A food and parcels operator builds and maintains its own transfer stations, and pays for every stoppage. It needs a high-speed linear axis unit: a straight body with a driven carriage, delivered without motor, gearbox or switches. The first version has a short stroke, and longer ones will follow with the same parts at each end. About 300 units a year are wanted.

The halls are dry, 5 to 40 °C, with dust and stray chips. Fitters must be able to grease the guides from the side with the tool in place, and to change any worn part with the body still bolted down. The operator's drive stops the carriage; the unit needs end stops for a slow overrun only.

The maker has sawing, milling, turning and assembly shops, and suppliers of castings, sections, mouldings, sheet work, heat treatment, coatings and standard machine parts.

| Item | Target or limit |
|---|---|
| Stroke, first version | 142 mm |
| Driving force at carriage | 4,000 N |
| Payload at 60 m/s² | 57 kg |
| Speed, longer versions | 5 m/s |
| Load pressing on carriage centre | 16 kN |
| Repeatability | 0.1 mm |
| Guide and bearing life | 20,000 km |
| Length × width × height, shaft included | 950 × 230 × 225 mm |
| Mass, first version | 40 kg |
| Drive available | 170 Nm, 1,400 rpm |
| Drive bracket | 68 H7 pilot; four M8 on 62 mm square; three M10 on 85 mm circle |
| Couplings | 30 h6 shaft; 25 H7 bore for a linked second axis |
| Tool plate | six M10, two rows 136 mm apart, pitch 113 mm; four 10 H7 holes, 278 × 136 mm |
| Machine brackets | 160 mm body width; M8 nuts for 10 mm slots |

# The design

## What 60 m/s² asks for

I allow 8 kg for the carriage. Then (57 + 8) × 60 = 3,900 N, which leaves 100 N of the 4,000 N for belt, pulleys and seal drag.

From rest to rest, the short version peaks at √(60 × 0.142) = 2.9 m/s. Reaching 5 m/s takes 25 / 60 = 0.42 m of stroke, so full speed matters for the longer versions.

## Choosing the drive and guides

| Choice | Taken | Alternative | Why it loses |
|---|---|---|---|
| Drive | toothed belt | screw, 40 mm lead | 5 m/s needs 7,500 rpm |
| | | rack, drive on carriage | 20 kg of drive uses 1,200 N |
| Pulley | 24 teeth, 10 mm pitch | 20 teeth | needs 1,500 rpm |
| | | 28 teeth | needs 178 Nm |
| Guides | two rails, four blocks | one rail, two blocks | 8 kN a block: (38.7/8)³ × 50 = 5,700 km |
| Belt | AT10, 50 wide | 32 wide | allows about 5,400 N; peak is 7,600 N |
| Pulley housing | split at the middle | one piece | 80 mm flanges can't pass the 68 mm pilot |

With 24 teeth one turn moves 240 mm. That is 1,250 rpm at 5 m/s, and 4,000 × 0.0382 = 153 Nm.

## Fitting the belt round the beam

The upper strand runs between the rails. The lower one returns through a 55 × 11 mm channel in a closed beam, out of the way of brackets. The channel floor leads a loose belt end to the far pulley, through chamfered windows in the end plates.

Carriage 330, stroke 142 and two 34 mm buffers give a 540 mm beam. In height, rail seat 135, guides 42 and plate 21 put the tool face at 198 mm.

The rails stand 122 mm apart against milled shoulders. Their M8 screws pull into steel strips, so the aluminium section needs no rail threads. On the carriage, one rib is the datum for the master rail's blocks; the other stands 0.5 mm clear of its blocks.

## Belt pull at the worst end of travel

With the carriage nearest the drive, the free strands are 114 and 1,086 mm long. The short one takes 1,086 / 1,200 = 0.9 of any change in pull. Pretension is therefore 4,000 N a strand, and the tight strand peaks at 4,000 + 3,600 = 7,600 N. About 8,500 N is allowed. But the drive pulley meshes only 12 teeth, good for 12 / 16 × 5,900 = 4,400 N at rest and less at speed, so 4,000 N is likely missed there.

Each belt end lies in a toothed clamp plate under a sliding holder. Sixteen teeth are good for 5,900 N; friction on the web, squeezed 0.3 mm, must carry the rest. The clamp screws stand beside the belt, so no cord is cut. A hook passes the pull to the holder.

Two M8 screws draw each holder toward an anchor until a spacer stops it. At 22 Nm they give 22 / (0.18 × 0.008) = 15 kN each, four times the belt's peak for the pair. The spacer length, 6 to 16 mm, sets the tension. Tensioning by moving a pulley would put a sliding joint under the full shaft load; here both housings are dowelled fast.

## Pulleys, shafts and bearings

At the peak the two strands load the drive shaft with 7,600 + 3,600 = 11,200 N, or 5,600 N a bearing. A 6207 bearing of 27 kN then lasts (27/5.6)³ × 240 = 26,900 km, even if the peak never stops. At pretension alone it is 73,800 km.

The 30 mm journal sees 16 × 153,000 / (π × 30³) = 29 MPa. The pulley is shrunk on a 44 u6 seat, so reversals find no backlash; its key is for a crash.

The housing stands 1.7 mm off the belt's back. A tooth is 2.5 mm high, so it can't jump. Belt tension presses the housings onto the end plates; two long screws and two dowels hold each in place.

## Making 300 a year

| Pieces | Material | Process and what it asks |
|---|---|---|
| Beam | 6063-T6 | extruded, sawn; rail seats milled in one clamping |
| Nut strips | S235 | sawn flat bar, tapped in a jig, zinc plated |
| End plates, housing halves, carriage plate | 6061-T6 | milled; rounded pocket corners |
| Anchors, holders, spacers, clamp plates | 6061-T6 | milled from bar |
| Pulleys | 6061-T6 | sawn from toothed bar, bored, broached, hard anodised |
| Pulley flanges | 6061-T6 | turned |
| Drive and idler shafts | 42CrMo4 | turned, milled, ground; undercuts for the wheel |
| Belt guides | acetal | milled |
| Bore caps | PP | injection moulded with 1° draft |

Rails, runner blocks, belt, bearings, buffers, nipples, keys, plugs, dowels, shims, circlips and screws are bought.

## Grease and switch leads

Two nipples at each carriage edge feed the four runner blocks, each straight through the side of an end cap. Their heads reach 61 + 29.5 + 3 = 93.5 mm from the middle, 2.5 mm outside the carriage plate. A hand grease gun can reach 400 bar, and at a blocked port it would burst a 12 bar hose or throw it off its barb, so there are no hoses. Plugs shut the caps' other ports. The unit has no cables; a hole and groove at each side of the end plates can take the operator's switch leads.

## Building and repairing it

1. Slide in the nut strips, screw down the rails, and slide on the runner blocks with their nipples.
2. Fit the end plates. Close each housing over its finished pulley and shaft, and screw it on.
3. Lay the clamp plates on the beam's deck, thread the belt, and screw the holders down over its ends.
4. Lower the carriage plate with its anchors, push it against the datum and screw it down.
5. Lift the holders with the lock screws, run the tension screws home with an angled key, and tighten the lock screws.

Repairs follow the reverse order, with the beam still bolted down.

## Check against the brief

| Target | Verdict |
|---|---|
| Stroke 142 mm | met: 142 |
| Force 4,000 N | open: the pulley's 12 teeth need a stronger or wider belt, sized from its maker's figures at 730 and 1,250 rpm; to be tested: the belt clamp relies partly on friction |
| 57 kg at 60 m/s² | open until the belt drive can give 4,000 N; then to be tested, as only 100 N is left for belt, pulleys and seal drag |
| 5 m/s | to be tested on a longer version: 420 mm of stroke and 1,250 rpm reach it by calculation |
| 16 kN on carriage | to be tested: 4 kN a block suits the rated 38.7 kN, but the beam's thin walls under the rails need a load test |
| Repeatability 0.1 mm | to be tested |
| Life 20,000 km | bearings met by calculation: 26,900; guides only with the load centred: (38.7/4)³ × 50 = 45,000; tipping at 60 m/s² must be added, from the tool's centre of gravity |
| 950 × 230 × 225 mm | met: 822 × 206 × 200, over shaft and nipples |
| Mass 40 kg | estimated 30 to 34 kg; to be weighed |
| Drive 170 Nm, 1,400 rpm | met: 153 Nm, 1,250 rpm |
| Drive, coupling, tool and bracket interfaces | met as drawn: 68 H7, M8 on 62, M10 on 85; 30 h6, 25 H7; M10 at 113 × 136, 10 H7 at 278 × 136; body 160, slots 10.2 |
| Longer versions, same end parts | only beam, strips, rails and belt lengthen; the holders' travel must be checked for the belt's stretch |
| Greasing with tool on | to be tested, at a blocked port too: the nipples are within reach, and there is no hose to burst |
| Worn parts changed in place | met, but the tool comes off for the belt, pulleys, bearings, rails and runner blocks |
| 5 to 40 °C | to be tested, with the belt tensioned at 20 °C: 20 °C of warming adds 11 × 10⁻⁶ × 20 × 1,320 / 2.5 × 4,000 = 465 N to the belt's 7,600 N, still under 8,500 N; 15 °C of cooling takes 350 N of the 400 N left in the short strand when it is the slack one |
| Dust and chips | to be tested: scrapers and belt guides, no cover |
| Slow-overrun stops | fitted; to be tested |

These weak spots stay open:

- Changing the belt tension means lifting the carriage plate to fit another spacer; I must ask if that stoppage suits.
- The tool face is 2 mm below the tops of the end plates and buffers, so a flat tool must overhang the carriage by well under 28 mm. A longer one needs a riser plate.
- The buffers won't stop a carriage at full speed. The operator's overrun speed is needed to size them.

design.py (build123d, millimetres) builds the pieces and their assembly, and ends with product, the parts list, where each made piece names the folder of its shop programs. Its other words: bodies: what moves as one, the first standing still; joins: how the copies of a body hold; joints: a tree, each at 0 in the pose drawn; stops: copies that meet at the end of a range; couples: gears, screws, belts and cables; order: each copy with the way it comes from, and how far; show: about six seconds of the product at work; carries: the load of its use; yearly: how many are made in a year; spec: the ratings, loads, sizes and flows of such a product; tools: tool points with their payload; tolerances: datums, sizes and fits that matter, by piece. Part 1 of 2:

FILE: design.py
"""Toothed-belt linear gantry axis, 160 mm class: a bare axis, sold without motor, gearbox or switches."""

import math

from build123d import *


# ---------------------------------------------------------------- threads and standard parts
PITCH = {3: 0.5, 4: 0.7, 5: 0.8, 6: 1.0, 8: 1.25, 10: 1.5, 12: 1.75}  # ISO 261, coarse
CORE = {3: 2.5, 4: 3.3, 5: 4.2, 6: 5.0, 8: 6.8, 10: 8.5, 12: 10.2}  # tap drills
CLEAR = {3: 3.4, 5: 5.5, 6: 6.6, 8: 9.0, 12: 13.5}  # ISO 273, medium
CAP_HEAD = {3: (5.5, 2.5), 8: (13, 6), 12: (18, 10)}  # ISO 4762: head, key
SUNK_HEAD = {5: (11.2, 3)}  # ISO 10642: head, key
SINK = {5: 11.4}  # its countersink
CBORE_D, CBORE_DEEP = 14, 9  # counterbore for an M8 cap screw
DRILL_POINT = 118
RUN_OUT = 3  # pitches of drilled hole under a blind thread
LEAD_IN = 0.5  # chamfer at the mouth of every fit
DOWEL_D, DOWEL_L, DOWEL_DEEP = 6, 20, 11  # ISO 8734 m6
DOWEL_PRESS, DOWEL_SLIP = 5.98, 6.02  # reamers for the piece that keeps it and the piece that comes off
DOWEL_SLOT = 7  # the second dowel of each pair enters a slot along their line, so the two pitches may differ by 0.5

# ---------------------------------------------------------------- beam
BEAM_L, BEAM_W, BEAM_H = 540, 160, 135
WALL, RIB = 3, 2.5
EDGE_R, ROOM_R = 0.8, 1.5  # corners of the section, outside and in the chambers
SLOT_MOUTH, SLOT_LIP, SLOT_W, SLOT_DEEP = 10.2, 4.5, 20, 13.5  # profile slot 10, for drop-in and hammer nuts M8: the end plates shut its ends
SIDE_SLOTS_Z = (40, 95)
FOOT_SLOT_Y = 50
DECK_W = 88  # top wall between the rails; the belt's clamps lie on it until the carriage takes them up
CHANNEL_W, CHANNEL_H, CHANNEL_Z = 55, 11, 75  # return channel; its floor leads the belt's end from window to window as it is threaded
CORE_HOLES = ((28, 13), (40, 111))  # M12 for the end plates, y and z
CORE_BOSS, CORE_THREAD = 18, 26
SHOULDER_H = 3  # datum for the rail's inner side
DECK_Z = BEAM_H + SHOULDER_H
BEAM_DOWEL = (74.5, 124)  # y and z
STRIP_W, STRIP_T, STRIP_L = 15, 8, 504  # nut strip under each rail
STRIP_LIP, STRIP_ROOM_W, STRIP_ROOM_H = 7, 16, 10  # its slot

# ---------------------------------------------------------------- size 30 profile rail guide
RAIL_Y, RAIL_L = 61, 538
RAIL_W, RAIL_H, RAIL_HEAD, RAIL_WAIST = 28, 26, 26, 20.5
RAIL_PITCH, RAIL_HOLES, RAIL_SINK = 80, 7, 12
PLUG_T = 3.5
GUIDE_H, BLOCK_GAP, BLOCK_W, BLOCK_L = 42, 6, 60, 70  # low block: top and underside over the rail's foot, steel body
BLOCK_CAP_L, SCRAPER_T = 13.7, 1
BLOCK_X = 113
BLOCK_HOLES, BLOCK_THREAD = (40, 40), 10
PORT_D, PORT_PITCH, PORT_DEEP, PORT_DROP = 6, 0.75, 7.5, 6.5  # grease port M6 x 0.75 in each end cap, under the block's top

# ---------------------------------------------------------------- carriage
CARRIAGE_L, CARRIAGE_W, CARRIAGE_T = 330, 182, 21
CARRIAGE_X = 2
CARRIAGE_Z = BEAM_H + GUIDE_H
CARRIAGE_EDGE = 0.5
CARRIAGE_SINK = 10  # its counterbores: an M8 x 20 ends 1 short of a runner block's thread
TOOL_Y, TOOL_THREAD_X, TOOL_DOWEL_X, TOOL_DOWEL_D = 68, (-113, 0, 113), 139, 10  # tool face: M10 and 10 H7
FLAG_X, FLAG_DROP, FLAG_DEEP = (-78, -39, 39, 78), 7, 12  # M6 in both long edges
END_HOLE_Y, END_HOLE_DEEP = 55, 8  # M4 in both ends
HOLLOWS = (((55, 52), 46, 38), ((93, 0), 60, 48), ((0, 0), 30, 48))  # pockets underneath save moving mass: middle, length, width
HOLLOW_DEEP, HOLLOW_R = 13, 8.5
DATUM_L, DATUM_H = 320, 4  # two ribs underneath: the near one is the datum for the master rail's blocks, and the belt holders slide between them
DATUM_Y, DATUM_RELIEF, SLIDE_PLAY = RAIL_Y - BLOCK_W / 2, 0.5, 0.1  # the far rib stands clear of its blocks
FIX_Y = 20  # the two rows of screws for anchors and belt holders
ANCHOR_SCREW_X = (31, 48)
LOCK_SLOT_X, LOCK_SLOT_L, LOCK_SLOT_W, LOCK_SCREW_X = 147, 33, 8.5, 150  # the lock screws take 8 N m, as their heads bear on the slot's two ledges

# ---------------------------------------------------------------- belt, AT10, and its fittings
BELT_W, BELT_PITCH, PULLEY_TEETH = 50, 10, 24
BELT_BACK, BELT_LAND, TOOTH_H, TOOTH_TIP, TOOTH_FLANK = 1.1, 0.9, 2.5, 5, 25  # back and land from the pitch line
PULLEY_X, PULLEY_Z = 355, 116
LEAD = PULLEY_TEETH * BELT_PITCH  # travel in one turn
PITCH_R = LEAD / (2 * math.pi)
BELT_TOP = round(PULLEY_Z + PITCH_R + BELT_BACK, 1)
TIP_R, ROOT_R = 1.2, 0.5  # AT10 groove: rounded at its mouth, clear of the belt's root fillets, and at its floor
GROOVE_ROOT, GROOVE_DEEP = 5.1, 2.55  # in the pulleys
CLAMP_ROOT, CLAMP_DEEP = 5, 2.9  # in the clamp plates: deeper, so the teeth have room to sink as the web is squeezed
CLAMP_TEETH = 16  # as on a standard AT10 clamp plate: the teeth and the squeezed web share the belt's pull
HOLDER_END, HOLDER_W, HEAD_L = 170, 56, 30  # the belt holder's outer end
HOLDER_L, HOLDER_H = CLAMP_TEETH * BELT_PITCH, CARRIAGE_Z - BELT_TOP
HOLDER_X = HOLDER_END - HOLDER_L / 2
SHANK_W, SHANK_R = 36, 6.5  # its narrow part, round the tension screws
CLAMP_W, CLAMP_T, LEDGE_DROP = 61.5, 12, 3  # toothed plate under the belt's end, as wide as the runner blocks allow
BELT_ROOM, BELT_SQUEEZE = 50.6, 0.3  # the holder's two lips centre the belt, and stop on the plate's ledges when its web is squeezed so much: the thinnest belt is still gripped
CLAMP_SCREW_Y, CLAMP_SCREW_PITCH, CLAMP_SCREW_DROP, NOTCH_W = 27.8, 20, 19.4, 6  # 16 M3 at 1.1 N m, all beside the belt, so no cord is cut
NOSE_L, NOSE_H = 6, 6  # the plate's hook, which passes the belt's pull to the holder
TENSION_Y, TENSION_DROP = 10, 9  # two M8 x 120 in each holder; 2.5 of stretch gives 4000 N a strand, so neither runs slack at full pull
ANCHOR_X, ANCHOR_L, ANCHOR_H, ANCHOR_GAP = sum(ANCHOR_SCREW_X) / 2, 35, 16, 0.4  # the holder's sole runs on under it, with room to bow over the squeezed belt
# The tension screws go home on a spacer with 22 N m, 30 kN in all: four times the belt's peak, so the holder can't slip or tip.
SPACER_L, SPACER_H = 10, 14  # 6 to 16 long, picked so that the belt meter reads the pretension

# ---------------------------------------------------------------- grease supply
NIPPLE_X, NIPPLE_Y, NIPPLE_AF, NIPPLE_STUD = BLOCK_L / 2 + 3.8, BLOCK_W / 2 - 0.5, 7, 5.5  # in the side of each runner block's outer end cap, from the block's middle: a hand gun's 400 bar would burst a hose
GALLERY_D = 4
STUD_L = 7  # plugs in the other ports

# ---------------------------------------------------------------- end plates and buffers
PLATE_T, PLATE_H, PLATE_CORNER = 27, 200, 12
PLATE_CBORE_D, PLATE_CBORE_DEEP = 22, 13
WINDOWS = ((58, 13, 152.5), (62, 10, CHANNEL_Z + CHANNEL_H / 2))  # for the upper and the lower strand: width, height, z
WINDOW_R, WINDOW_LEAD = 4.5, 1.5  # both mouths of the lower one are chamfered past the floors and roofs that meet it
RELIEF = (((0, 44), 124, 28), ((0, 49), 52, 38), ((49, 86), 26, 24), ((0, 112), 52, 42))  # pockets behind the beam: middle, width, height
RELIEF_DEEP, RELIEF_R = 20, 8.5
WAY_Y, WAY_Z, WAY_D, WAY_DEEP = 57, (21, 140), 8, 3  # hole and groove for a switch lead
BUFFER_Y, BUFFER_Z, BUFFER_D, BUFFER_L, BUFFER_STUD = (-52, 0, 52), 187, 26, 34, 20
BUFFER_COLLAR, BUFFER_STEP = 4, 1.8  # the rubber over its steel disc stands out round the cone's foot

# ---------------------------------------------------------------- pulley housings, from the pulley's axis
HOUSING_IN = PULLEY_X - BEAM_L / 2 - PLATE_T
HOUSING_OUT, HOUSING_UP, HOUSING_DOWN, HALF_T, HOUSING_EDGE = 56, 50, 60, 64, 4
CAVITY_R, CAVITY_DEEP, STRAND_SLOT = 41, 29.5, 11  # it stands 1.7 off the belt's back, less than a tooth's height
PILOT_D, FLANGE_SQUARE, FLANGE_CIRCLE, FLANGE_THREAD = 68, 62, 85, 16  # drive face: pilot 68 H7, four M8, three M10
SUMP_AT, SUMP_L, SUMP_W, SUMP_DEEP = (-7, -50.5), 86, 13, 36  # a closed pocket under the cavity saves mass
CROSS_SCREW, CROSS_THREAD = (46, 21), 18
MOUNT_SCREW, MOUNT_THREAD = (41.5, 54), 18  # up, and out from the split
MOUNT_DOWEL = (-50, 42)  # likewise
SPLIT_DOWELS = ((-44, 38), (44, -48))
POCKET_L, POCKET_W, POCKET_DEEP, POCKET_R = 22, 16, 15, 4.5  # in the side, open to the end plate
POCKET_Z = {1: -19, -1: 22}  # by the half's hand
GUIDE_X, GUIDE_SCREW_Y = 49.5, 32
GUIDE_L, GUIDE_W, GUIDE_TOP, GUIDE_TALL = 15, 75, 45, 14  # belt guide in the housing's mouth
GUIDE_PLAY, GUIDE_SIDE = 0.5, 1.5  # over the belt, and beside it
GUIDE_ROOM_L, GUIDE_ROOM_DEEP = 21, 38

# ---------------------------------------------------------------- pulleys, shafts and bearings
BEARING_D, BEARING_OD, BEARING_B = 35, 72, 17  # 6207-2RS, k6 in H7: at 4000 N its L10 is 74,000 km, or 20,000 h at a mean 1 m/s
BEARING_LAND, BEARING_RACE = 46.9, 63  # where its inner ring's face ends and its outer ring's begins
BALL_D, BALL_CIRCLE = 11.1, 53.5
SHAFT_CLIP_T, SHAFT_GROOVE_D, SHAFT_GROOVE_W = 1.5, 33, 1.6  # DIN 471
SHIM_OD, SHIM_T = 45, 1  # DIN 988, between inner ring and circlip
PULLEY_W, PULLEY_BORE = 52, 44
RIM_D, RIM_T, RIM_FLARE, RIM_PLAY = 80, 2.5, 0.8, 0.05  # a flange each side of a pulley guides both strands
HUB_D, HUB_L = 45, 4  # the flange's hub, on which the inner ring stops
BEARING_AT = PULLEY_W / 2 + HUB_L
CLIP_AT = BEARING_AT + BEARING_B
LIP_D, LIP_AT, LIP_TO = 65, CLIP_AT + 0.1, 49.5  # the housing's shoulder for the outer ring, with 0.1 of end float a side
SEAT_D, JOURNAL_D, SHAFT_END = 44.08, 35.01, 53  # u6 in the pulley's H7, shrunk on at 150 C: it holds 200 N m at the least, even when warm; k6 in the bearings
UNDERCUT_D = 34.4  # run-out for the grinding wheel, as wide as the circlip's groove
STUB_D, STUB_L = 30, 59  # drive journal, plain h6, for the clamping-ring hub of an 80 mm jaw coupling, which grips without backlash
SHAFT_BORE = 25  # H7 behind each cap, for the expanding hub of a connecting shaft, brake or encoder
SHAFT_DRILL, DRIVE_BORE_DEEP = 24, 88
PULLEY_KEY = (12, 8, 45, 5, 3.3)  # DIN 6885 A, for a crash: width, height, length, depth in shaft and hub
CAP_D, CAP_WALL, CAP_DRAFT = 67.5, 2, 1
CAP_BEAD_D, CAP_CREST, CAP_GROOVE_D, CAP_GROOVE_W, CAP_GROOVE_AT = 68.8, 0.6, 69, 2.65, 50.5
CAP_LEGS, CAP_WINDOW, CAP_RIM = 6, 25, 3  # springy legs carry the bead: a thumb pushes it in
CAP_SPOT_D, CAP_SPOT_T = 8, 0.8  # thin spot behind its middle: to take a cap off, pierce it there, hook it out and fit a new one

PULLEY_TURN = CARRIAGE_X * 360 / LEAD
STROKE = BEAM_L - 2 * BUFFER_L - CARRIAGE_L
BOTH = (-1, 1)
ON_BASE = (Align.CENTER, Align.CENTER, Align.MIN)
ON_TOP = (Align.CENTER, Align.CENTER, Align.MAX)


# ================================================================ holes, each from z = 0 downward
def turned(*points):
    """The solid that an outline of (radius, z) sweeps about z."""
    with BuildPart() as solid:
        with BuildSketch(Plane.XZ):
            with BuildLine():
                Polyline(*points, close=True)
            make_face()
        revolve(axis=Axis.Z)
    return solid.part


def point(d):
    return d / 2 / math.tan(math.radians(DRILL_POINT / 2))


def drilled(d, deep):
    return turned((0, 0), (d / 2, 0), (d / 2, -deep), (0, -deep - point(d)))


def tapped(m, deep):
    core, floor = CORE[m], deep + RUN_OUT * PITCH[m]
    return turned((0, 0), (m / 2, 0), (m / 2, -deep), (core / 2, -deep), (core / 2, -floor), (0, -floor - point(core)))


def dowel_drill(d):
    return round(d - 0.2, 1)


def reamed(d, deep=DOWEL_DEEP):
    pilot = dowel_drill(d) / 2
    return turned((0, 0), (d / 2 + LEAD_IN, 0), (d / 2, -LEAD_IN), (d / 2, -deep), (pilot, -deep), (pilot, -deep - 1), (0, -deep - 1 - point(2 * pilot)))


def mouth(d, size=LEAD_IN):
    return turned((0, 0), (d / 2 + size, 0), (d / 2, -size), (0, -size))


def socket(d, deep):
    """Reamed right down to the drill's point."""
    return turned((0, 0), (d / 2 + LEAD_IN, 0), (d / 2, -LEAD_IN), (d / 2, -deep), (0, -deep - point(d)))


def slotted(d):
    """A dowel's slot, along x."""
    with BuildPart() as slot:
        with BuildSketch():
            SlotOverall(DOWEL_SLOT, d)
        extrude(amount=-DOWEL_DEEP)
        with BuildSketch():
            SlotOverall(DOWEL_SLOT + 2 * LEAD_IN, d + 2 * LEAD_IN)
        extrude(amount=-LEAD_IN, taper=45)
    return slot.part


def facing(at, normal):
    """A place on a face, with z out of the metal."""
    return Plane(at, z_dir=normal).location


def four(x, y):
    return [(a * x, b * y) for a in BOTH for b in BOTH]


def pair(x, y):
    return [(-x, y), (x, y)]


def mirrored(x, y):
    """A place and its images in both axes, each once."""
    return sorted(set(four(x, y)))


# ================================================================ beam
RAIL_SCREW_X = [(k - (RAIL_HOLES - 1) / 2) * RAIL_PITCH for k in range(RAIL_HOLES)]
CORE_AT = [at for y, z in CORE_HOLES for at in pair(y, z)]


def beam_section(seat_stock=0.0):
    """The extrusion: the belt's return channel, ribbed to the outer walls, with six T-slots and two rail slots."""
    half, datum, seat = BEAM_W / 2, RAIL_Y - RAIL_W / 2, BEAM_H + seat_stock
    strip_floor = BEAM_H - STRIP_LIP - STRIP_ROOM_H
    slots = [*(Location((half, z), 90) for z in SIDE_SLOTS_Z), Location((FOOT_SLOT_Y, 0))]
    inward, onward = (Align.CENTER, Align.MIN), (Align.MIN, Align.CENTER)
    with BuildSketch() as rooms:
        with Locations((RIB / 2, WALL)):
            Rectangle(half - WALL - RIB / 2, DECK_Z - 2 * WALL, align=Align.MIN)
        with Locations((0, CHANNEL_Z - RIB)):
            Rectangle(CHANNEL_W + 2 * RIB, CHANNEL_H + 2 * RIB, align=inward, mode=Mode.SUBTRACT)
        with Locations(*slots):
            Rectangle(SLOT_W + 2 * WALL, SLOT_DEEP + WALL, align=inward, mode=Mode.SUBTRACT)
        with Locations((DECK_W / 2, strip_floor - WALL)):
            Rectangle(half, half, align=Align.MIN, mode=Mode.SUBTRACT)
        with Locations(*CORE_HOLES):
            Circle(CORE_BOSS / 2, mode=Mode.SUBTRACT)
        with Locations((CORE_HOLES[0][0] - CORE_BOSS / 3, 0)):  # roots of the screw bosses
            Rectangle(CORE_BOSS, SLOT_DEEP + WALL, align=Align.MIN, mode=Mode.SUBTRACT)
        with Locations(Location(CORE_HOLES[1], 45)):
            Rectangle(CORE_BOSS, 2 * CORE_BOSS / 3, align=onward, mode=Mode.SUBTRACT)
        for root, (y, z) in ((CHANNEL_Z + CHANNEL_H, CORE_HOLES[1]), (CHANNEL_Z, (half - SLOT_DEEP, SIDE_SLOTS_Z[0]))):  # slanted ribs, from the channel's corners
            with Locations(Location((CHANNEL_W / 2, root), math.degrees(math.atan2(z - root, y - CHANNEL_W / 2)))):
                Rectangle(math.hypot(y - CHANNEL_W / 2, z - root), RIB, align=onward, mode=Mode.SUBTRACT)
        fillet([v for v in rooms.vertices() if all(math.dist((v.X, v.Y), (CHANNEL_W / 2, z)) > 2 * RIB for z in (CHANNEL_Z, CHANNEL_Z + CHANNEL_H))], ROOM_R)
    with BuildSketch() as section:
        with BuildLine():
            Polyline((0, 0), (half, 0), (half, seat), (datum + seat_stock, seat), (datum + seat_stock, DECK_Z), (0, DECK_Z), close=True)
        make_face()
        with Locations(*slots):
            Rectangle(SLOT_MOUTH, SLOT_LIP, align=inward, mode=Mode.SUBTRACT)
            with Locations((0, SLOT_LIP)):
                Rectangle(SLOT_W, SLOT_DEEP - SLOT_LIP, align=inward, mode=Mode.SUBTRACT)
        with Locations((RAIL_Y, strip_floor)):
            Rectangle(STRIP_ROOM_W, STRIP_ROOM_H, align=inward, mode=Mode.SUBTRACT)
            Rectangle(CLEAR[8], BEAM_H, align=inward, mode=Mode.SUBTRACT)
        fillet([v for v in section.vertices() if v.X > 0 and v.Y < BEAM_H - STRIP_LIP - 1], EDGE_R)
        add(rooms.sketch, mode=Mode.SUBTRACT)
        mirror(about=Plane.YZ)
        with Locations((0, CHANNEL_Z)):
            RectangleRounded(CHANNEL_W, CHANNEL_H, EDGE_R, align=inward, mode=Mode.SUBTRACT)
        with Locations(*CORE_AT):
            Circle(CORE[12] / 2, mode=Mode.SUBTRACT)
    return section.sketch


def make_beam():
    with BuildPart() as beam:
        extrude(Plane.YZ * beam_section(), amount=BEAM_L / 2, both=True)
        with Locations(*[facing((end * BEAM_L / 2, y, z), (end, 0, 0)) for end in BOTH for y, z in CORE_AT]):
            Cylinder(12 / 2, CORE_THREAD, align=ON_TOP, mode=Mode.SUBTRACT)
        with Locations(*[facing((end * BEAM_L / 2, y, z), (end, 0, 0)) for end in BOTH for y, z in pair(*BEAM_DOWEL)]):
            add(socket(DOWEL_PRESS, DOWEL_DEEP), mode=Mode.SUBTRACT)
    return beam.part


def make_nut_strip():
    with BuildPart() as strip:
        Box(STRIP_L, STRIP_W, STRIP_T, align=ON_TOP)
        with Locations(*[(x, 0) for x in RAIL_SCREW_X]):
            Hole(8 / 2)
    return strip.part


# ================================================================ end plate: x across, y up, z outward from the beam's end
PLATE_OUTLINE = [(-BEAM_W / 2, 0), (BEAM_W / 2, 0), (BEAM_W / 2, PLATE_H - PLATE_CORNER), (BEAM_W / 2 - PLATE_CORNER, PLATE_H),
                 (PLATE_CORNER - BEAM_W / 2, PLATE_H), (-BEAM_W / 2, PLATE_H - PLATE_CORNER)]
BUFFER_AT = [(y, BUFFER_Z) for y in BUFFER_Y]
MOUNT_SCREW_AT = pair(MOUNT_SCREW[1], PULLEY_Z + MOUNT_SCREW[0])
MOUNT_DOWEL_AT = pair(MOUNT_DOWEL[1], PULLEY_Z + MOUNT_DOWEL[0])


def make_end_plate():
    outside = Plane.XY.offset(PLATE_T)
    with BuildPart() as plate:
        with BuildSketch():
            Polygon(*PLATE_OUTLINE, align=None)
            for w, h, z in WINDOWS:
                with Locations((0, z)):
                    RectangleRounded(w, h, WINDOW_R, mode=Mode.SUBTRACT)
        extrude(amount=PLATE_T)
        chamfer([e for face in plate.faces().filter_by(Plane.XY) for e in face.inner_wires().sort_by(Axis.Y)[0].edges()], WINDOW_LEAD)
        with BuildSketch():
            for at, w, h in RELIEF:
                with Locations(*set(pair(*at))):
                    RectangleRounded(w, h, RELIEF_R)
        extrude(amount=RELIEF_DEEP, mode=Mode.SUBTRACT)
        with BuildSketch(outside):
            with Locations(*pair(WAY_Y, sum(WAY_Z) / 2)):
                SlotCenterToCenter(WAY_Z[1] - WAY_Z[0], WAY_D, rotation=90)
        extrude(amount=-WAY_DEEP, mode=Mode.SUBTRACT)
        with Locations(outside):
            with Locations(*pair(WAY_Y, WAY_Z[0])):
                Hole(WAY_D / 2)
            with Locations(*CORE_AT):
                CounterBoreHole(CLEAR[12] / 2, PLATE_CBORE_D / 2, PLATE_CBORE_DEEP)
            with Locations(*BUFFER_AT):
                Hole(8 / 2)
            with Locations(*MOUNT_SCREW_AT):
                add(tapped(8, MOUNT_THREAD), mode=Mode.SUBTRACT)
            with Locations(*MOUNT_DOWEL_AT):
                add(reamed(DOWEL_PRESS), mode=Mode.SUBTRACT)
        for at, seat in zip(pair(*BEAM_DOWEL), (reamed, slotted)):
            with Locations(Pos(*at) * Rot(180, 0, 0)):
                add(seat(DOWEL_SLIP), mode=Mode.SUBTRACT)
    return plate.part


# ================================================================ housing halves: y up, z out from the split, the end plate toward hand * x
FLANGE_M8_AT = four(FLANGE_SQUARE / 2, FLANGE_SQUARE / 2)
FLANGE_M10_AT = [*pair(FLANGE_CIRCLE / 2, 0), (0, -FLANGE_CIRCLE / 2)]
CROSS_HEAD_AT = [(side * CROSS_SCREW[0], side * CROSS_SCREW[1]) for side in BOTH]
CROSS_THREAD_AT = [(-x, y) for x, y in CROSS_HEAD_AT]
SPLIT_DOWEL_D = {1: DOWEL_PRESS, -1: DOWEL_SLIP}
SPLIT_LINE = math.degrees(math.atan2(SPLIT_DOWELS[1][1] - SPLIT_DOWELS[0][1], SPLIT_DOWELS[0][0] - SPLIT_DOWELS[1][0]))  # from dowel to dowel, in half B


def housing_half(hand):
    side, toward_plate = Plane.XY.offset(HALF_T), (hand, 0, 0)
    island = CAVITY_R - STRAND_SLOT
    with BuildPart() as half:
        with BuildSketch():
            with Locations((hand * (HOUSING_IN - HOUSING_OUT) / 2, (HOUSING_UP - HOUSING_DOWN) / 2)):
                Rectangle(HOUSING_IN + HOUSING_OUT, HOUSING_UP + HOUSING_DOWN)
        extrude(amount=HALF_T)
        chamfer(half.edges().filter_by(Axis.X).group_by(Axis.Z)[-1].sort_by(Axis.Y)[-1], HOUSING_EDGE)
        # pulley cavity, with a slot for each strand
        with BuildSketch():
            Circle(CAVITY_R)
            with Locations(*[(hand * HOUSING_IN / 2, way * (island + STRAND_SLOT / 2)) for way in BOTH]):
                Rectangle(HOUSING_IN, STRAND_SLOT)
        extrude(amount=CAVITY_DEEP, mode=Mode.SUBTRACT)
        with BuildSketch():
            with Locations((hand * SUMP_AT[0], SUMP_AT[1])):
                SlotOverall(SUMP_L, SUMP_W)
        extrude(amount=SUMP_DEEP, mode=Mode.SUBTRACT)
        # room for the belt guide, and the side pocket: both open to the end plate
        with BuildSketch():
            with Locations((hand * HOUSING_IN, (island + GUIDE_TOP) / 2)):
                RectangleRounded(2 * GUIDE_ROOM_L, GUIDE_TOP - island, POCKET_R)
        extrude(amount=GUIDE_ROOM_DEEP, mode=Mode.SUBTRACT)
        with BuildSketch(side):
            with Locations((hand * HOUSING_IN, POCKET_Z[hand])):
                RectangleRounded(2 * POCKET_L, POCKET_W, POCKET_R)
        extrude(amount=-POCKET_DEEP, mode=Mode.SUBTRACT)
        # the bearing's seat from inside and the drive pilot from outside, with a lip between them; the pilot has a groove for the cap
        Hole(LIP_D / 2)
        Cylinder(BEARING_OD / 2, LIP_AT, align=ON_BASE, mode=Mode.SUBTRACT)
        with Locations(facing((0, 0, CAVITY_DEEP), (0, 0, -1))):
            add(mouth(BEARING_OD), mode=Mode.SUBTRACT)
        with Locations(side):
            Cylinder(PILOT_D / 2, HALF_T - LIP_TO, align=ON_TOP, mode=Mode.SUBTRACT)
            add(mouth(PILOT_D), mode=Mode.SUBTRACT)
        with Locations((0, 0, CAP_GROOVE_AT)):
            Cylinder(CAP_GROOVE_D / 2, CAP_GROOVE_W, align=ON_BASE, mode=Mode.SUBTRACT)
        with Locations(side):
            with Locations(*FLANGE_M8_AT):
                add(tapped(8, FLANGE_THREAD), mode=Mode.SUBTRACT)
            with Locations(*FLANGE_M10_AT):
                add(tapped(10, FLANGE_THREAD), mode=Mode.SUBTRACT)
            with Locations(*CROSS_HEAD_AT):
                CounterBoreHole(CLEAR[8] / 2, CBORE_D / 2, CBORE_DEEP)
        with Locations(*[facing((x, y, 0), (0, 0, -1)) for x, y in CROSS_THREAD_AT]):
            add(tapped(8, CROSS_THREAD), mode=Mode.SUBTRACT)
        second = reamed if hand > 0 else slotted  # half B has the slot of each pair of dowels
        for (x, y), seat in zip(SPLIT_DOWELS, (reamed, second)):
            with Locations(Location((hand * x, y), SPLIT_LINE) * Rot(180, 0, 0)):
                add(seat(SPLIT_DOWEL_D[hand]), mode=Mode.SUBTRACT)
        with Locations(facing((-hand * HOUSING_OUT, *MOUNT_SCREW), (-hand, 0, 0))):
            CounterBoreHole(CLEAR[8] / 2, CBORE_D / 2, CBORE_DEEP)
        with Locations(Plane((hand * HOUSING_IN, *MOUNT_DOWEL), x_dir=(0, 0, 1), z_dir=toward_plate)):
            add(second(DOWEL_SLIP), mode=Mode.SUBTRACT)
        with Locations(facing((hand * GUIDE_X, HOUSING_UP, GUIDE_SCREW_Y), (0, 1, 0))):
            CounterSinkHole(CLEAR[5] / 2, SINK[5] / 2, HOUSING_UP - GUIDE_TOP + 1, 90)
    return half.part


def make_housing_half_a():
    return housing_half(1)


def make_housing_half_b():
    return housing_half(-1)


GUIDE_GAP = GUIDE_TOP - (BELT_TOP - PULLEY_Z) - GUIDE_PLAY  # thickness of its bridge


def make_belt_guide():
    """A bridge that keeps chips on the belt's back out of the housing, on two legs that lead the belt's end between the flanges. Its top is z = 0"""
    with BuildPart() as guide:
        Box(GUIDE_W, GUIDE_L, GUIDE_TALL, align=ON_TOP)
        with Locations((0, 0, -GUIDE_GAP)):
            Box(BELT_W + 2 * GUIDE_SIDE, GUIDE_L, GUIDE_TALL, align=ON_TOP, mode=Mode.SUBTRACT)
        with Locations(*pair(GUIDE_SCREW_Y, 0)):
            Hole(5 / 2)
    return guide.part


CAP_L = HALF_T - LIP_TO  # its legs stop on the housing's lip
CAP_BEAD_AT = HALF_T - CAP_GROOVE_AT - CAP_GROOVE_W + 0.5  # the bead's crest begins here, under a ramp of 45 degrees
CAP_SLOPE = math.tan(math.radians(CAP_DRAFT))


def cap_outside():
    """(radius, z) from the middle of the face down to the legs' ends."""
    r, bead = CAP_D / 2, CAP_BEAD_D / 2
    wall = r + CAP_BEAD_AT * CAP_SLOPE
    return [(0, 0), (r - LEAD_IN, 0), (r, -LEAD_IN), (wall, bead - wall - CAP_BEAD_AT), (bead, -CAP_BEAD_AT), (bead, -CAP_BEAD_AT - CAP_CREST), (r, -CAP_BEAD_AT - 2.6),
            (r - (CAP_L - CAP_BEAD_AT) * CAP_SLOPE, -CAP_L)]


def make_bore_cap():
    inner, near, far = CAP_D / 2 - CAP_WALL, CAP_WINDOW / 2, CAP_WINDOW / 2 + CAP_L * 3 * CAP_SLOPE
    with BuildPart() as cap:
        with BuildSketch(Plane.XZ):
            Polygon(*cap_outside(), (inner + (CAP_L - CAP_WALL) * CAP_SLOPE, -CAP_L), (inner, -CAP_WALL - 0.4), (inner - 0.4, -CAP_WALL),
                    (CAP_SPOT_D, -CAP_WALL), (CAP_SPOT_D / 2, -CAP_SPOT_T), (0, -CAP_SPOT_T), align=None)
        revolve(axis=Axis.Z)
        for k in range(CAP_LEGS // 2):  # each cut opens two windows
            with BuildSketch(Plane.XZ.rotated((0, 0, k * 360 / CAP_LEGS))):
                Polygon((-near, -CAP_RIM), (-far, -CAP_RIM - CAP_L), (far, -CAP_RIM - CAP_L), (near, -CAP_RIM), align=None)
            extrude(amount=CAP_D, both=True, mode=Mode.SUBTRACT)
    return cap.part


# ================================================================ pulley and shafts, about z
PULLEY_R = PITCH_R - BELT_LAND
SHAFT_GROOVES = ((SHAFT_GROOVE_D, CLIP_AT + SHIM_T), (UNDERCUT_D, PULLEY_W / 2))
GROOVE_FLARE = GROOVE_DEEP * math.tan(math.radians(TOOTH_FLANK))


def pulley_section():
    """Toothed bar AT10, 24 teeth, as it is sold: form-hobbed, with rounded tips."""
    with BuildSketch() as section:
        Circle(PULLEY_R)
        with PolarLocations(PULLEY_R - GROOVE_DEEP, PULLEY_TEETH):
            Polygon((0, -GROOVE_ROOT / 2), (2 * GROOVE_DEEP, -GROOVE_ROOT / 2 - 2 * GROOVE_FLARE), (2 * GROOVE_DEEP, GROOVE_ROOT / 2 + 2 * GROOVE_FLARE), (0, GROOVE_ROOT / 2),
                    align=None, mode=Mode.SUBTRACT)
        fillet([v for v in section.vertices() if math.hypot(v.X, v.Y) > PULLEY_R - GROOVE_DEEP / 2], TIP_R)
        fillet([v for v in section.vertices() if math.hypot(v.X, v.Y) < PULLEY_R - GROOVE_DEEP / 2], ROOT_R)
    return section.sketch


def make_pulley():
    width, _, _, _, in_hub = PULLEY_KEY
    with BuildPart() as pulley:
        extrude(pulley_section(), amount=PULLEY_W / 2, both=True)
        Hole(PULLEY_BORE / 2)
        with Locations(*[facing((0, 0, end * PULLEY_W / 2), (0, 0, end)) for end in BOTH]):
            add(mouth(PULLEY_BORE), mode=Mode.SUBTRACT)
        Box(PULLEY_BORE / 2 + in_hub, width, PULLEY_W, align=(Align.MIN, Align.CENTER, Align.CENTER), mode=Mode.SUBTRACT)
    return pulley.part


RIM_BORE = BEARING_D + RIM_PLAY


def make_pulley_flange():
    """Sits on the bearing's journal, gripped between the shaft's shoulder and the inner ring. Its face toward the belt is z = 0."""
    with BuildPart() as flange:
        with BuildSketch(Plane.XZ):
            Polygon((0, 0), (PULLEY_R, 0), (RIM_D / 2, RIM_FLARE), (RIM_D / 2, RIM_T), (HUB_D / 2, RIM_T), (HUB_D / 2, HUB_L), (0, HUB_L), align=None)
        revolve(axis=Axis.Z)
        Hole(RIM_BORE / 2)
        with Locations(Rot(180, 0, 0)):
            add(mouth(RIM_BORE), mode=Mode.SUBTRACT)
    return flange.part


def shaft_half(stub):
    """(radius, z) from the middle outward: pulley seat, bearing seat, and the drive journal if there is one."""
    seat, journal, shoulder, c = SEAT_D / 2, JOURNAL_D / 2, PULLEY_W / 2, LEAD_IN
    line = [(seat, shoulder - 2 * c), (seat - c, shoulder), (journal, shoulder), (journal, SHAFT_END - c), (journal - c, SHAFT_END)]
    if stub:
        tip = SHAFT_END + STUB_L
        line += [(STUB_D / 2 + 2 * c, SHAFT_END), (STUB_D / 2, SHAFT_END + 2 * c), (STUB_D / 2, tip - 2 * c), (STUB_D / 2 - 2 * c, tip)]
    return line


def shaft(stub):
    line = [(r, -z) for r, z in shaft_half(False)[::-1]] + shaft_half(stub)
    width, _, length, deep, _ = PULLEY_KEY
    with BuildPart() as part:
        with BuildSketch(Plane.XZ):
            Polygon((0, line[0][1]), *line, (0, line[-1][1]), align=None)
            with Locations(*[(d / 2, end * (z + SHAFT_GROOVE_W / 2)) for d, z in SHAFT_GROOVES for end in BOTH]):
                Rectangle(BEARING_D, SHAFT_GROOVE_W, align=(Align.MIN, Align.CENTER), mode=Mode.SUBTRACT)
        revolve(axis=Axis.Z)
        with BuildSketch(Plane.YZ.offset(SEAT_D / 2)):
            SlotOverall(length, width, rotation=90)
        extrude(amount=-deep, mode=Mode.SUBTRACT)
        with Locations(*[facing((0, 0, end * SHAFT_END), (0, 0, end)) for end in (BOTH[:1] if stub else BOTH)]):
            Cylinder(SHAFT_BORE / 2, SHAFT_END, align=ON_TOP, mode=Mode.SUBTRACT)
            add(mouth(SHAFT_BORE), mode=Mode.SUBTRACT)
            if stub:
                add(drilled(SHAFT_DRILL, DRIVE_BORE_DEEP), mode=Mode.SUBTRACT)
    return part.part


def make_drive_shaft():
    return shaft(True)


def make_idler_shaft():
    return shaft(False)


# ================================================================ carriage: z = 0 is the plate's underside
BLOCK_AT = four(BLOCK_X, RAIL_Y)
BLOCK_SCREW_AT = [(x + u, y + v) for x, y in BLOCK_AT for u, v in four(BLOCK_HOLES[0] / 2, BLOCK_HOLES[1] / 2)]
ANCHOR_SCREW_AT = [at for x in ANCHOR_SCREW_X for at in four(x, FIX_Y)]
TOOL_THREAD_AT = [(x, side * TOOL_Y) for side in BOTH for x in TOOL_THREAD_X]
SLIDE_Y = (HOLDER_W + SLIDE_PLAY) / 2
DATUM_RIBS = ((-DATUM_Y, -SLIDE_Y), (SLIDE_Y, DATUM_Y - DATUM_RELIEF))  # the flanks of each


def make_carriage_plate():
    top = Plane.XY.offset(CARRIAGE_T)
    with BuildPart() as plate:
        Box(CARRIAGE_L, CARRIAGE_W, CARRIAGE_T, align=ON_BASE)
        chamfer(plate.edges().group_by(Axis.Z)[-1], CARRIAGE_EDGE)
        for y0, y1 in DATUM_RIBS:
            with Locations((0, (y0 + y1) / 2)):
                Box(DATUM_L, y1 - y0, DATUM_H, align=ON_TOP)
        chamfer(plate.edges().filter_by(Axis.X).group_by(Axis.Z)[0], LEAD_IN)
        with Locations(top):
            with Locations(*BLOCK_SCREW_AT, *ANCHOR_SCREW_AT):
                CounterBoreHole(CLEAR[8] / 2, CBORE_D / 2, CARRIAGE_SINK)
            with Locations(*TOOL_THREAD_AT):
                Hole(10 / 2)
            with Locations(*four(TOOL_DOWEL_X, TOOL_Y)):
                Hole(TOOL_DOWEL_D / 2)
                add(mouth(TOOL_DOWEL_D), mode=Mode.SUBTRACT)
        with BuildSketch():
            for at, length, width in HOLLOWS:
                with Locations(*mirrored(*at)):
                    RectangleRounded(length, width, HOLLOW_R)
        extrude(amount=HOLLOW_DEEP, mode=Mode.SUBTRACT)
        # stepped slots, in which the belt holders are locked after tensioning
        for width, deep in ((CBORE_D, CARRIAGE_SINK), (LOCK_SLOT_W, CARRIAGE_T)):
            with BuildSketch(top):
                with Locations(*four(LOCK_SLOT_X, FIX_Y)):
                    SlotCenterToCenter(LOCK_SLOT_L - CBORE_D, width)
            extrude(amount=-deep, mode=Mode.SUBTRACT)
        with Locations(*[facing((x, side * CARRIAGE_W / 2, CARRIAGE_T - FLAG_DROP), (0, side, 0)) for side in BOTH for x in FLAG_X]):
            add(tapped(6, FLAG_DEEP), mode=Mode.SUBTRACT)
        with Locations(*[facing((x, y, CARRIAGE_T / 2), (x, 0, 0)) for x, y in four(CARRIAGE_L / 2, END_HOLE_Y)]):
            add(tapped(4, END_HOLE_DEEP), mode=Mode.SUBTRACT)
        with Locations(*[facing((x, y, 0), (0, 0, -1)) for x, y in pair(ANCHOR_X, 0)]):
            add(reamed(DOWEL_SLIP), mode=Mode.SUBTRACT)
    return plate.part


ANCHOR_HOLES_AT = four(ANCHOR_SCREW_X[1] - ANCHOR_X, FIX_Y)


def make_anchor_block():
    """Fixed under the plate; the tension screws pull against it. Its top is z = 0"""
    with BuildPart() as anchor:
        Box(ANCHOR_L, HOLDER_W, ANCHOR_H, align=ON_TOP)
        with Locations(*ANCHOR_HOLES_AT):
            Hole(8 / 2)
        add(reamed(DOWEL_PRESS), mode=Mode.SUBTRACT)
        with Locations(*[facing((ANCHOR_L / 2, side * TENSION_Y, -TENSION_DROP), (1, 0, 0)) for side in BOTH]):
            Hole(8 / 2)
    return anchor.part


def make_tension_spacer():
    """Its length sets the belt's tension. Its face on the anchor is z = 0"""
    with BuildPart() as spacer:
        Box(SHANK_W, SPACER_H, SPACER_L, align=ON_BASE)
        with Locations(*pair(TENSION_Y, 0)):
            Hole(CLEAR[8] / 2)
    return spacer.part


LOCK_HOLES_AT = [(LOCK_SCREW_X - HOLDER_X, side * FIX_Y) for side in BOTH]
CLAMP_SCREW_AT = [((k + 0.5) * CLAMP_SCREW_PITCH - HOLDER_L / 2, side * CLAMP_SCREW_Y) for side in BOTH for k in range(HOLDER_L // CLAMP_SCREW_PITCH)]
BUTT_X, HEAD_X = ANCHOR_X + ANCHOR_L / 2 + SPACER_L - HOLDER_X, HOLDER_L / 2 - HEAD_L  # where the holder's shank and its head begin
SOLE_DROP = ANCHOR_H + ANCHOR_GAP
LAND_DROP = HOLDER_H + BELT_BACK + BELT_LAND - BELT_SQUEEZE  # of the clamp plate's lands, under the carriage plate
LIP_DROP = LAND_DROP + LEDGE_DROP


def make_belt_holder():
    """Slides between the plate's ribs, with the belt's end clamped under its long sole. Its top is z = 0."""
    with BuildPart() as holder:
        with BuildSketch() as outline:
            with Locations((HOLDER_L / 2, 0)):
                Rectangle(HEAD_L, HOLDER_W, align=(Align.MAX, Align.CENTER))
                Rectangle(HOLDER_L / 2 - BUTT_X, SHANK_W, align=(Align.MAX, Align.CENTER))
            fillet([v for v in outline.vertices() if abs(v.X - HEAD_X) < 0.1 and abs(v.Y) < FIX_Y], SHANK_R)
        extrude(amount=-SOLE_DROP)
        with Locations((0, 0, -SOLE_DROP)):
            Box(HOLDER_L, CLAMP_W, LIP_DROP - SOLE_DROP, align=ON_TOP)
        with Locations((0, 0, -HOLDER_H)):
            Box(HOLDER_L, BELT_ROOM, HOLDER_H, align=ON_TOP, mode=Mode.SUBTRACT)
        with BuildSketch():  # notches for the heads of the clamp screws
            with Locations(*[(x, y + math.copysign(NOTCH_W / 2, y)) for x, y in CLAMP_SCREW_AT]):
                SlotCenterToCenter(NOTCH_W, NOTCH_W, rotation=90)
        extrude(amount=-CLAMP_SCREW_DROP, mode=Mode.SUBTRACT)
        with Locations(*CLAMP_SCREW_AT):
            Hole(CLEAR[3] / 2)
        with Locations(*LOCK_HOLES_AT):
            Hole(8 / 2)
        with Locations(*[facing((HOLDER_L / 2, side * TENSION_Y, -TENSION_DROP), (1, 0, 0)) for side in BOTH]):
            CounterBoreHole(CLEAR[8] / 2, CBORE_D / 2, CBORE_DEEP)
    return holder.part


TOOTHED_W, LAND_R = BELT_ROOM - 0.2, 0.6  # the clamp plate's toothed part goes between the holder's lips; its lands are rounded for the belt's root fillets
CLAMP_FLARE = CLAMP_DEEP * math.tan(math.radians(TOOTH_FLANK))


def make_clamp_plate():
    """Grips sixteen teeth of the AT10 belt, in grooves with their own flanks. Its lands are z = 0"""
    mouth_half = CLAMP_ROOT / 2 + CLAMP_FLARE
    with BuildPart() as clamp:
        with BuildSketch(Plane.XZ) as profile:
            Rectangle(HOLDER_L, CLAMP_T, align=(Align.CENTER, Align.MAX))
            with Locations((-HOLDER_L / 2, NOSE_H)):
                Rectangle(NOSE_L, CLAMP_T + NOSE_H, align=Align.MAX)
            with GridLocations(BELT_PITCH, 1, CLAMP_TEETH, 1):
                Polygon((-mouth_half, 0), (-CLAMP_ROOT / 2, -CLAMP_DEEP), (CLAMP_ROOT / 2, -CLAMP_DEEP), (mouth_half, 0), align=None, mode=Mode.SUBTRACT)
            for z, r in ((0, LAND_R), (-CLAMP_DEEP, ROOT_R)):
                fillet([v for v in profile.vertices() if abs(v.Y - z) < 0.01 and abs(v.X) < HOLDER_L / 2 - 0.1], r)
        extrude(amount=TOOTHED_W / 2, both=True)
        with Locations((-NOSE_L / 2, 0, -LEDGE_DROP)):
            Box(HOLDER_L + NOSE_L, CLAMP_W, CLAMP_T - LEDGE_DROP, align=ON_TOP)
        with Locations(*CLAMP_SCREW_AT):
            Hole(3 / 2)
    return clamp.part


# ================================================================ bought parts
def rail_section(play=0.0):
    foot, head, waist, h = RAIL_W / 2 + play, RAIL_HEAD / 2 + play, RAIL_WAIST / 2 + play, RAIL_H + play
    with BuildSketch() as section:
        with BuildLine():
            Polyline((waist, 11), (waist, 20))
            RadiusArc((waist, 20), (head, 23), 5)  # upper raceway
            Polyline((head, 23), (head, h - 1.5), (head - 1.5, h), (0, h), (0, 0), (foot - 0.8, 0), (foot, 0.8), (foot, 4.5), (head, 5.5), (head, 8))
            RadiusArc((head, 8), (waist, 11), 5)  # lower raceway
        make_face()
        mirror(about=Plane.YZ)
    return Plane.YZ * section.sketch


def make_rail():
    with BuildPart() as rail:
        extrude(rail_section(), amount=RAIL_L / 2, both=True)
        with Locations(*[(x, 0, RAIL_H) for x in RAIL_SCREW_X]):
            CounterBoreHole(CLEAR[8] / 2, CBORE_D / 2, RAIL_SINK)
    return rail.part


def make_rail_plug():
    with BuildPart() as plug:
        Cylinder(CBORE_D / 2, PLUG_T, align=ON_TOP)
        chamfer(plug.edges().filter_by(GeomType.CIRCLE), 0.4)
    return plug.part


def make_runner_block():
    with BuildPart() as block:
        with Locations((0, 0, GUIDE_H)):
            Box(BLOCK_L, BLOCK_W, GUIDE_H - BLOCK_GAP, align=ON_TOP)
        chamfer(block.edges().filter_by(Axis.X), 0.8)
        extrude(rail_section(0.1), amount=BLOCK_L, both=True, mode=Mode.SUBTRACT)
        with Locations((0, 0, GUIDE_H)):
            with GridLocations(*BLOCK_HOLES, 2, 2):
                Cylinder(8 / 2, BLOCK_THREAD, align=ON_TOP, mode=Mode.SUBTRACT)
        with Locations(*[facing((end * BLOCK_L / 2, *at), (end, 0, 0)) for end in BOTH for at in BLOCK_CAP_SCREW_AT]):
            Cylinder(3 / 2, BLOCK_CAP_THREAD, align=ON_TOP, mode=Mode.SUBTRACT)
    return block.part


CAP_FACE = BLOCK_L / 2 + BLOCK_CAP_L
BLOCK_CAP_SCREW_AT, BLOCK_CAP_SCREW_L, BLOCK_CAP_THREAD = pair(BLOCK_HOLES[1] / 2, RAIL_H), 20, 7  # two M3 hold each scraper and end cap to the steel body: y and z
TABS = ((7, 5, 36), (6, 15, 19))  # the scraper's folded tabs: length, height, z


def make_end_cap():
    with BuildPart() as cap:
        with Locations((CAP_FACE, 0, BLOCK_GAP)):
            Box(BLOCK_CAP_L, BLOCK_W - 1, GUIDE_H - BLOCK_GAP - 0.5, align=(Align.MAX, Align.CENTER, Align.MIN))
        with Locations(*[(CAP_FACE, side * BLOCK_W / 2, GUIDE_H / 2) for side in BOTH]):  # the wiper is narrower than the ball return
            Box(BLOCK_CAP_L, 2 * SCRAPER_T + 1, GUIDE_H, mode=Mode.SUBTRACT)
        extrude(rail_section(0.1), amount=RAIL_L, mode=Mode.SUBTRACT)
        with Locations(facing((CAP_FACE, 0, GUIDE_H - PORT_DROP), (1, 0, 0))):
            Hole(PORT_D / 2, PORT_DEEP)
            Hole((GALLERY_D - 1) / 2, BLOCK_CAP_L)
        with Locations(*[facing((CAP_FACE, *at), (1, 0, 0)) for at in BLOCK_CAP_SCREW_AT]):
            Hole(CLEAR[3] / 2, BLOCK_CAP_L)
    return cap.part

def make_nipple_cap():
    """An end cap with a port in each side too: one for the nipple, the other plugged."""
    ports = [facing((NIPPLE_X, side * NIPPLE_Y, GUIDE_H - PORT_DROP), (0, side, 0)) for side in BOTH]
    with BuildPart() as cap:
        add(make_end_cap())
        with Locations(*ports):
            Hole(PORT_D / 2, PORT_DEEP)
        with Locations(ports[0]):
            Hole(GALLERY_D / 2)
    return cap.part


def make_scraper():
    inner = BLOCK_W / 2 - 0.5 - SCRAPER_T
    with BuildPart() as scraper:
        with Locations((CAP_FACE, 0, BLOCK_GAP + 1)):
            Box(SCRAPER_T, 2 * inner, GUIDE_H - BLOCK_GAP - 2, align=(Align.MIN, Align.CENTER, Align.MIN))
        extrude(rail_section(1), amount=RAIL_L, mode=Mode.SUBTRACT)
        with Locations(facing((CAP_FACE, 0, GUIDE_H - PORT_DROP), (1, 0, 0))):
            Hole(CLEAR[6] / 2, 2 * SCRAPER_T)
        for offset in (inner, -inner - SCRAPER_T):
            with BuildSketch(Plane.XZ.offset(offset)):
                for length, height, z in TABS:
                    with Locations((CAP_FACE + SCRAPER_T - length / 2, z)):
                        RectangleRounded(length, height, 1.5)
                        with Locations((length / 4, 0)):
                            Rectangle(length / 2, height)
                        with Locations((-0.5, 0)):
                            SlotOverall(height / 2, 2, rotation=90, mode=Mode.SUBTRACT)
            extrude(amount=SCRAPER_T)
        with Locations(*[facing((CAP_FACE + SCRAPER_T, *at), (1, 0, 0)) for at in BLOCK_CAP_SCREW_AT]):
            Hole(CLEAR[3] / 2, 2 * SCRAPER_T)
    return scraper.part


def make_port_plug():
    with BuildPart() as plug:
        Cylinder(PORT_D / 2, STUD_L, align=ON_TOP)
        with BuildSketch():
            RegularPolygon(1.5, 6, major_radius=False)
        extrude(amount=-2, mode=Mode.SUBTRACT)
    return plug.part


def on_belt(s, h):
    """(x, z from the pulleys' axes) of the point s along the pitch line, from over the beam's middle toward +x, and h outside it."""
    run, wrap, r = 2 * PULLEY_X, LEAD / 2, PITCH_R + h
    turns, s = divmod(s + PULLEY_X, run + wrap)
    x, z = (s - PULLEY_X, r) if s < run else (PULLEY_X + r * math.sin((s - run) / PITCH_R), r * math.cos((s - run) / PITCH_R))
    return (-x, -z) if turns % 2 else (x, z)


def make_belt():
    """Open belt, with both ends under the carriage."""
    cut, loop = HOLDER_X - HOLDER_L / 2, 4 * PULLEY_X + LEAD
    start, stop = CARRIAGE_X + cut, CARRIAGE_X + loop - cut
    root, r = TOOTH_TIP / 2 + TOOTH_H * math.tan(math.radians(TOOTH_FLANK)), PITCH_R + BELT_BACK
    tooth = ((-root, 0), (-TOOTH_TIP / 2, TOOTH_H), (TOOTH_TIP / 2, TOOTH_H), (root, 0))
    teeth = [on_belt(start + (k + 0.5) * BELT_PITCH + u, -BELT_LAND - deep) for k in range(round((stop - start) / BELT_PITCH)) for u, deep in tooth]
    with BuildPart() as belt:
        with BuildSketch(Plane.XZ):
            with BuildLine():
                Polyline((PULLEY_X, r), on_belt(start, BELT_BACK), on_belt(start, -BELT_LAND), *teeth, on_belt(stop, -BELT_LAND), on_belt(stop, BELT_BACK), (-PULLEY_X, r))
                ThreePointArc((-PULLEY_X, r), (-PULLEY_X - r, 0), (-PULLEY_X, -r))
                Line((-PULLEY_X, -r), (PULLEY_X, -r))
                ThreePointArc((PULLEY_X, -r), (PULLEY_X + r, 0), (PULLEY_X, r))
            make_face()
        extrude(amount=BELT_W / 2, both=True)
    return belt.part


def make_buffer():
    """Parabolic rubber buffer, bonded to a disc with an M8 stud; a buffer maker moulds it to this size."""
    r, foot = BUFFER_D / 2, (BUFFER_D / 2 - BUFFER_STEP, BUFFER_COLLAR)
    with BuildPart() as buffer:
        with BuildSketch(Plane.XZ) as outline:
            with BuildLine():
                Polyline((0, BUFFER_L), (0, -BUFFER_STUD), (3.4, -BUFFER_STUD), (4, 0.6 - BUFFER_STUD), (4, 0), (r, 0), (r, BUFFER_COLLAR), foot)
                Bezier(foot, (0.75 * r, 0.55 * BUFFER_L), (r / 4, BUFFER_L), (0, BUFFER_L))
            make_face()
            fillet(outline.vertices().group_by(Axis.X)[-1].sort_by(Axis.Y)[-1], 1)
        revolve(axis=Axis.Z)
    return buffer.part


def make_outer_ring():
    """Outer ring of a 6207-2RS, with its two seals and, as one ring, its balls"""
    with BuildPart() as ring:
        Cylinder(BEARING_OD / 2, BEARING_B, align=ON_BASE)
        fillet(ring.edges().filter_by(GeomType.CIRCLE), 1.1)
        Hole(BEARING_LAND / 2 + 0.1)
        with Locations((0, 0, 0), (0, 0, BEARING_B)):
            Cylinder(BEARING_RACE / 2, 1.2, mode=Mode.SUBTRACT)
        with Locations((0, 0, BEARING_B / 2)):
            Torus(BALL_CIRCLE / 2, BALL_D / 2)
    return ring.part


def make_inner_ring():
    with BuildPart() as ring:
        Cylinder(BEARING_LAND / 2, BEARING_B, align=ON_BASE)
        Hole(BEARING_D / 2)
        chamfer(ring.edges().filter_by(GeomType.CIRCLE).sort_by(SortBy.RADIUS)[:2], 0.7)
        with Locations((0, 0, BEARING_B / 2)):
            Torus(BALL_CIRCLE / 2, BALL_D / 2 + 0.1, mode=Mode.SUBTRACT)
    return ring.part


def make_shaft_circlip():
    inner, wide, lug, gap = SHAFT_GROOVE_D / 2, 3.9, 5.6, 5
    with BuildPart() as ring:
        with BuildSketch():
            with Locations((0, 0.2 * wide)):
                Circle(inner + 0.8 * wide)
            Rectangle(gap + 10, inner + lug, align=(Align.CENTER, Align.MAX))
            Circle(inner + lug, mode=Mode.INTERSECT)
            Circle(inner, mode=Mode.SUBTRACT)
            Rectangle(gap, 2 * inner, align=(Align.CENTER, Align.MAX), mode=Mode.SUBTRACT)
            with Locations(*pair(gap / 2 + 2.5, -inner - 2.8)):
                Circle(1.25, mode=Mode.SUBTRACT)
        extrude(amount=SHAFT_CLIP_T)
    return ring.part


def make_shim():
    with BuildPart() as shim:
        Cylinder(SHIM_OD / 2, SHIM_T, align=ON_BASE)
        Hole((BEARING_D + 0.1) / 2)
    return shim.part


def make_key(width, height, length, *_):
    with BuildPart() as key:
        with BuildSketch():
            SlotOverall(length, width)
        extrude(amount=height)
        chamfer(key.edges().group_by(Axis.Z)[0] + key.edges().group_by(Axis.Z)[-1], width / 24)
    return key.part


def make_dowel():
    lead = 1.2
    with BuildPart() as pin:
        with Locations((0, 0, lead)):
            Cylinder(DOWEL_D / 2, DOWEL_L - lead, align=ON_BASE)
        fillet(pin.edges().sort_by(Axis.Z)[-1], 0.08 * DOWEL_D)  # the end that is struck
        Cone(DOWEL_D / 2 - lead * math.tan(math.radians(15)), DOWEL_D / 2, lead, align=ON_BASE)
    return pin.part


def make_nipple():
    """Funnel nipple, with the fine thread of the runner blocks' ports."""
    with BuildPart() as nipple:
        with BuildSketch():
            RegularPolygon(NIPPLE_AF / 2, 6, major_radius=False)
        extrude(amount=3)
        Cylinder(6 / 2, NIPPLE_STUD, align=ON_TOP)
        with Locations((0, 0, 3)):
            CounterSinkHole(1, 2.8, counter_sink_angle=100)
    return nipple.part


def make_cap_screw(m, length):
    (head, key), end = CAP_HEAD[m], PITCH[m] / 2
    with BuildPart() as screw:
        add(turned((0, m), (head / 2 - m / 10, m), (head / 2, 0.9 * m), (head / 2, 0), (m / 2, 0), (m / 2, end - length), (m / 2 - end, -length), (0, -length)))
        with BuildSketch(Plane.XY.offset(m)):
            RegularPolygon(key / 2, 6, major_radius=False)
        extrude(amount=-0.55 * m, mode=Mode.SUBTRACT)
    return screw.part


def make_sunk_screw(m, length):
    head, key = SUNK_HEAD[m]
    with BuildPart() as screw:
        add(turned((0, 0), (head / 2, 0), (m / 2, (m - head) / 2), (m / 2, m / 10 - length), (0.4 * m, -length), (0, -length)))
        with BuildSketch():
            RegularPolygon(key / 2, 6, major_radius=False)
        extrude(amount=-0.44 * m, mode=Mode.SUBTRACT)
    return screw.part


# ================================================================ places
TWICE = (Rot(0, 0, 0), Rot(0, 0, 180))  # the drive end and the near side, then the idler end and the far side
PLATES = [turn * Plane((-BEAM_L / 2, 0, 0), x_dir=(0, -1, 0), z_dir=(-1, 0, 0)).location for turn in TWICE]
HALVES_A = [turn * Pos(-PULLEY_X, 0, PULLEY_Z) * Rot(90, 0, 0) for turn in TWICE]
HALVES_B = [place * Rot(0, 180, 0) for place in HALVES_A]
HALVES = [HALVES_A[0], HALVES_B[0], HALVES_A[1], HALVES_B[1]]
AXLES = [Pos(end * PULLEY_X, 0, PULLEY_Z) * Rot(-90, 0, 0) * Rot(0, 0, PULLEY_TURN) for end in BOTH]
JOURNALS = [axle * Rot(flip, 0, 0) for axle in AXLES for flip in (180, 0)]
RAILS = [Pos(0, side * RAIL_Y, BEAM_H) for side in BOTH]
CARRIAGE = Pos(CARRIAGE_X, 0, CARRIAGE_Z)
BLOCKS = [CARRIAGE * Pos(x, y, -GUIDE_H) for x, y in BLOCK_AT]
BLOCK_ENDS = [block * turn for block in BLOCKS for turn in TWICE]
BELT_ENDS = [CARRIAGE * turn for turn in TWICE[::-1]]
INNER_ENDS, OUTER_ENDS = ([block * turn for block, turn in zip(BLOCKS, (first, first, second, second))] for first, second in (TWICE, TWICE[::-1]))
PORT_PLUGS = [*(place * facing((CAP_FACE + SCRAPER_T, 0, GUIDE_H - PORT_DROP), (1, 0, 0)) for place in BLOCK_ENDS),
              *(CARRIAGE * facing((x, y, -PORT_DROP), (0, -y, 0)) for x, y in four(BLOCK_X + NIPPLE_X, RAIL_Y - NIPPLE_Y))]  # in the caps' faces, then in their sides toward the belt
SEATED = {m: (SINK[m] - SUNK_HEAD[m][0]) / 2 for m in SINK}  # how far a countersunk head lies under the face


if __name__ == "__main__":
    nut_strip, rail, rail_plug, end_plate, buffer = make_nut_strip(), make_rail(), make_rail_plug(), make_end_plate(), make_buffer()
    half_a, half_b, belt_guide, bore_cap, pulley = make_housing_half_a(), make_housing_half_b(), make_belt_guide(), make_bore_cap(), make_pulley()
    outer_ring, inner_ring, flange, shaft_circlip = make_outer_ring(), make_inner_ring(), make_pulley_flange(), make_shaft_circlip()
    runner_block, end_cap, nipple_cap, scraper, port_plug = make_runner_block(), make_end_cap(), make_nipple_cap(), make_scraper(), make_port_plug()
    anchor, holder, clamp = make_anchor_block(), make_belt_holder(), make_clamp_plate()
    spacer, shim, dowel, nipple, pulley_key = make_tension_spacer(), make_shim(), make_dowel(), make_nipple(), make_key(*PULLEY_KEY)
    m8x20, m8x25, m8x30, m8x70, m8x120 = (make_cap_screw(8, length) for length in (20, 25, 30, 70, 120))
    m12x35, m5x16, m3x16, block_cap_screw = make_cap_screw(12, 35), make_sunk_screw(5, 16), make_cap_screw(3, 16), make_cap_screw(3, BLOCK_CAP_SCREW_L)
    assembly = Compound(children=[
        Location() * make_beam(),  # Beam-1
        *[place * Pos(0, 0, -STRIP_LIP) * nut_strip for place in RAILS],  # Nut strip
        *[place * rail for place in RAILS],  # Rail
        *[place * Pos(x, 0, RAIL_H - RAIL_SINK) * m8x30 for place in RAILS for x in RAIL_SCREW_X],  # Rail screw
        *[place * Pos(x, 0, RAIL_H) * rail_plug for place in RAILS for x in RAIL_SCREW_X],  # Rail plug
        *[place * end_plate for place in PLATES],  # End plate
        *[place * Pos(*at, PLATE_T - PLATE_CBORE_DEEP) * m12x35 for place in PLATES for at in CORE_AT],  # End plate screw
        *[place * Pos(*at, -DOWEL_L / 2) * dowel for place in PLATES for at in pair(*BEAM_DOWEL)],  # Beam dowel
        *[place * Pos(*at, PLATE_T - DOWEL_L / 2) * dowel for place in PLATES for at in MOUNT_DOWEL_AT],  # Housing dowel
        *[place * Pos(*at, 0) * Rot(180, 0, 0) * buffer for place in PLATES for at in BUFFER_AT],  # Buffer
        *[place * half_a for place in HALVES_A],  # Housing half A
        *[place * half_b for place in HALVES_B],  # Housing half B
        *[place * Pos(*at, DOWEL_L / 2) * Rot(180, 0, 0) * dowel for place in HALVES_A for at in SPLIT_DOWELS],  # Split dowel
        *[place * Pos(*at, HALF_T - CBORE_DEEP) * m8x70 for place in HALVES for at in CROSS_HEAD_AT],  # Cross screw
        *[place * Pos(*at, PLATE_T + HOUSING_IN + HOUSING_OUT - CBORE_DEEP) * m8x120 for place in PLATES for at in MOUNT_SCREW_AT],  # Housing screw
        *[turn * Pos(GUIDE_X - PULLEY_X, 0, PULLEY_Z + GUIDE_TOP) * Rot(0, 0, 90) * belt_guide for turn in TWICE],  # Belt guide
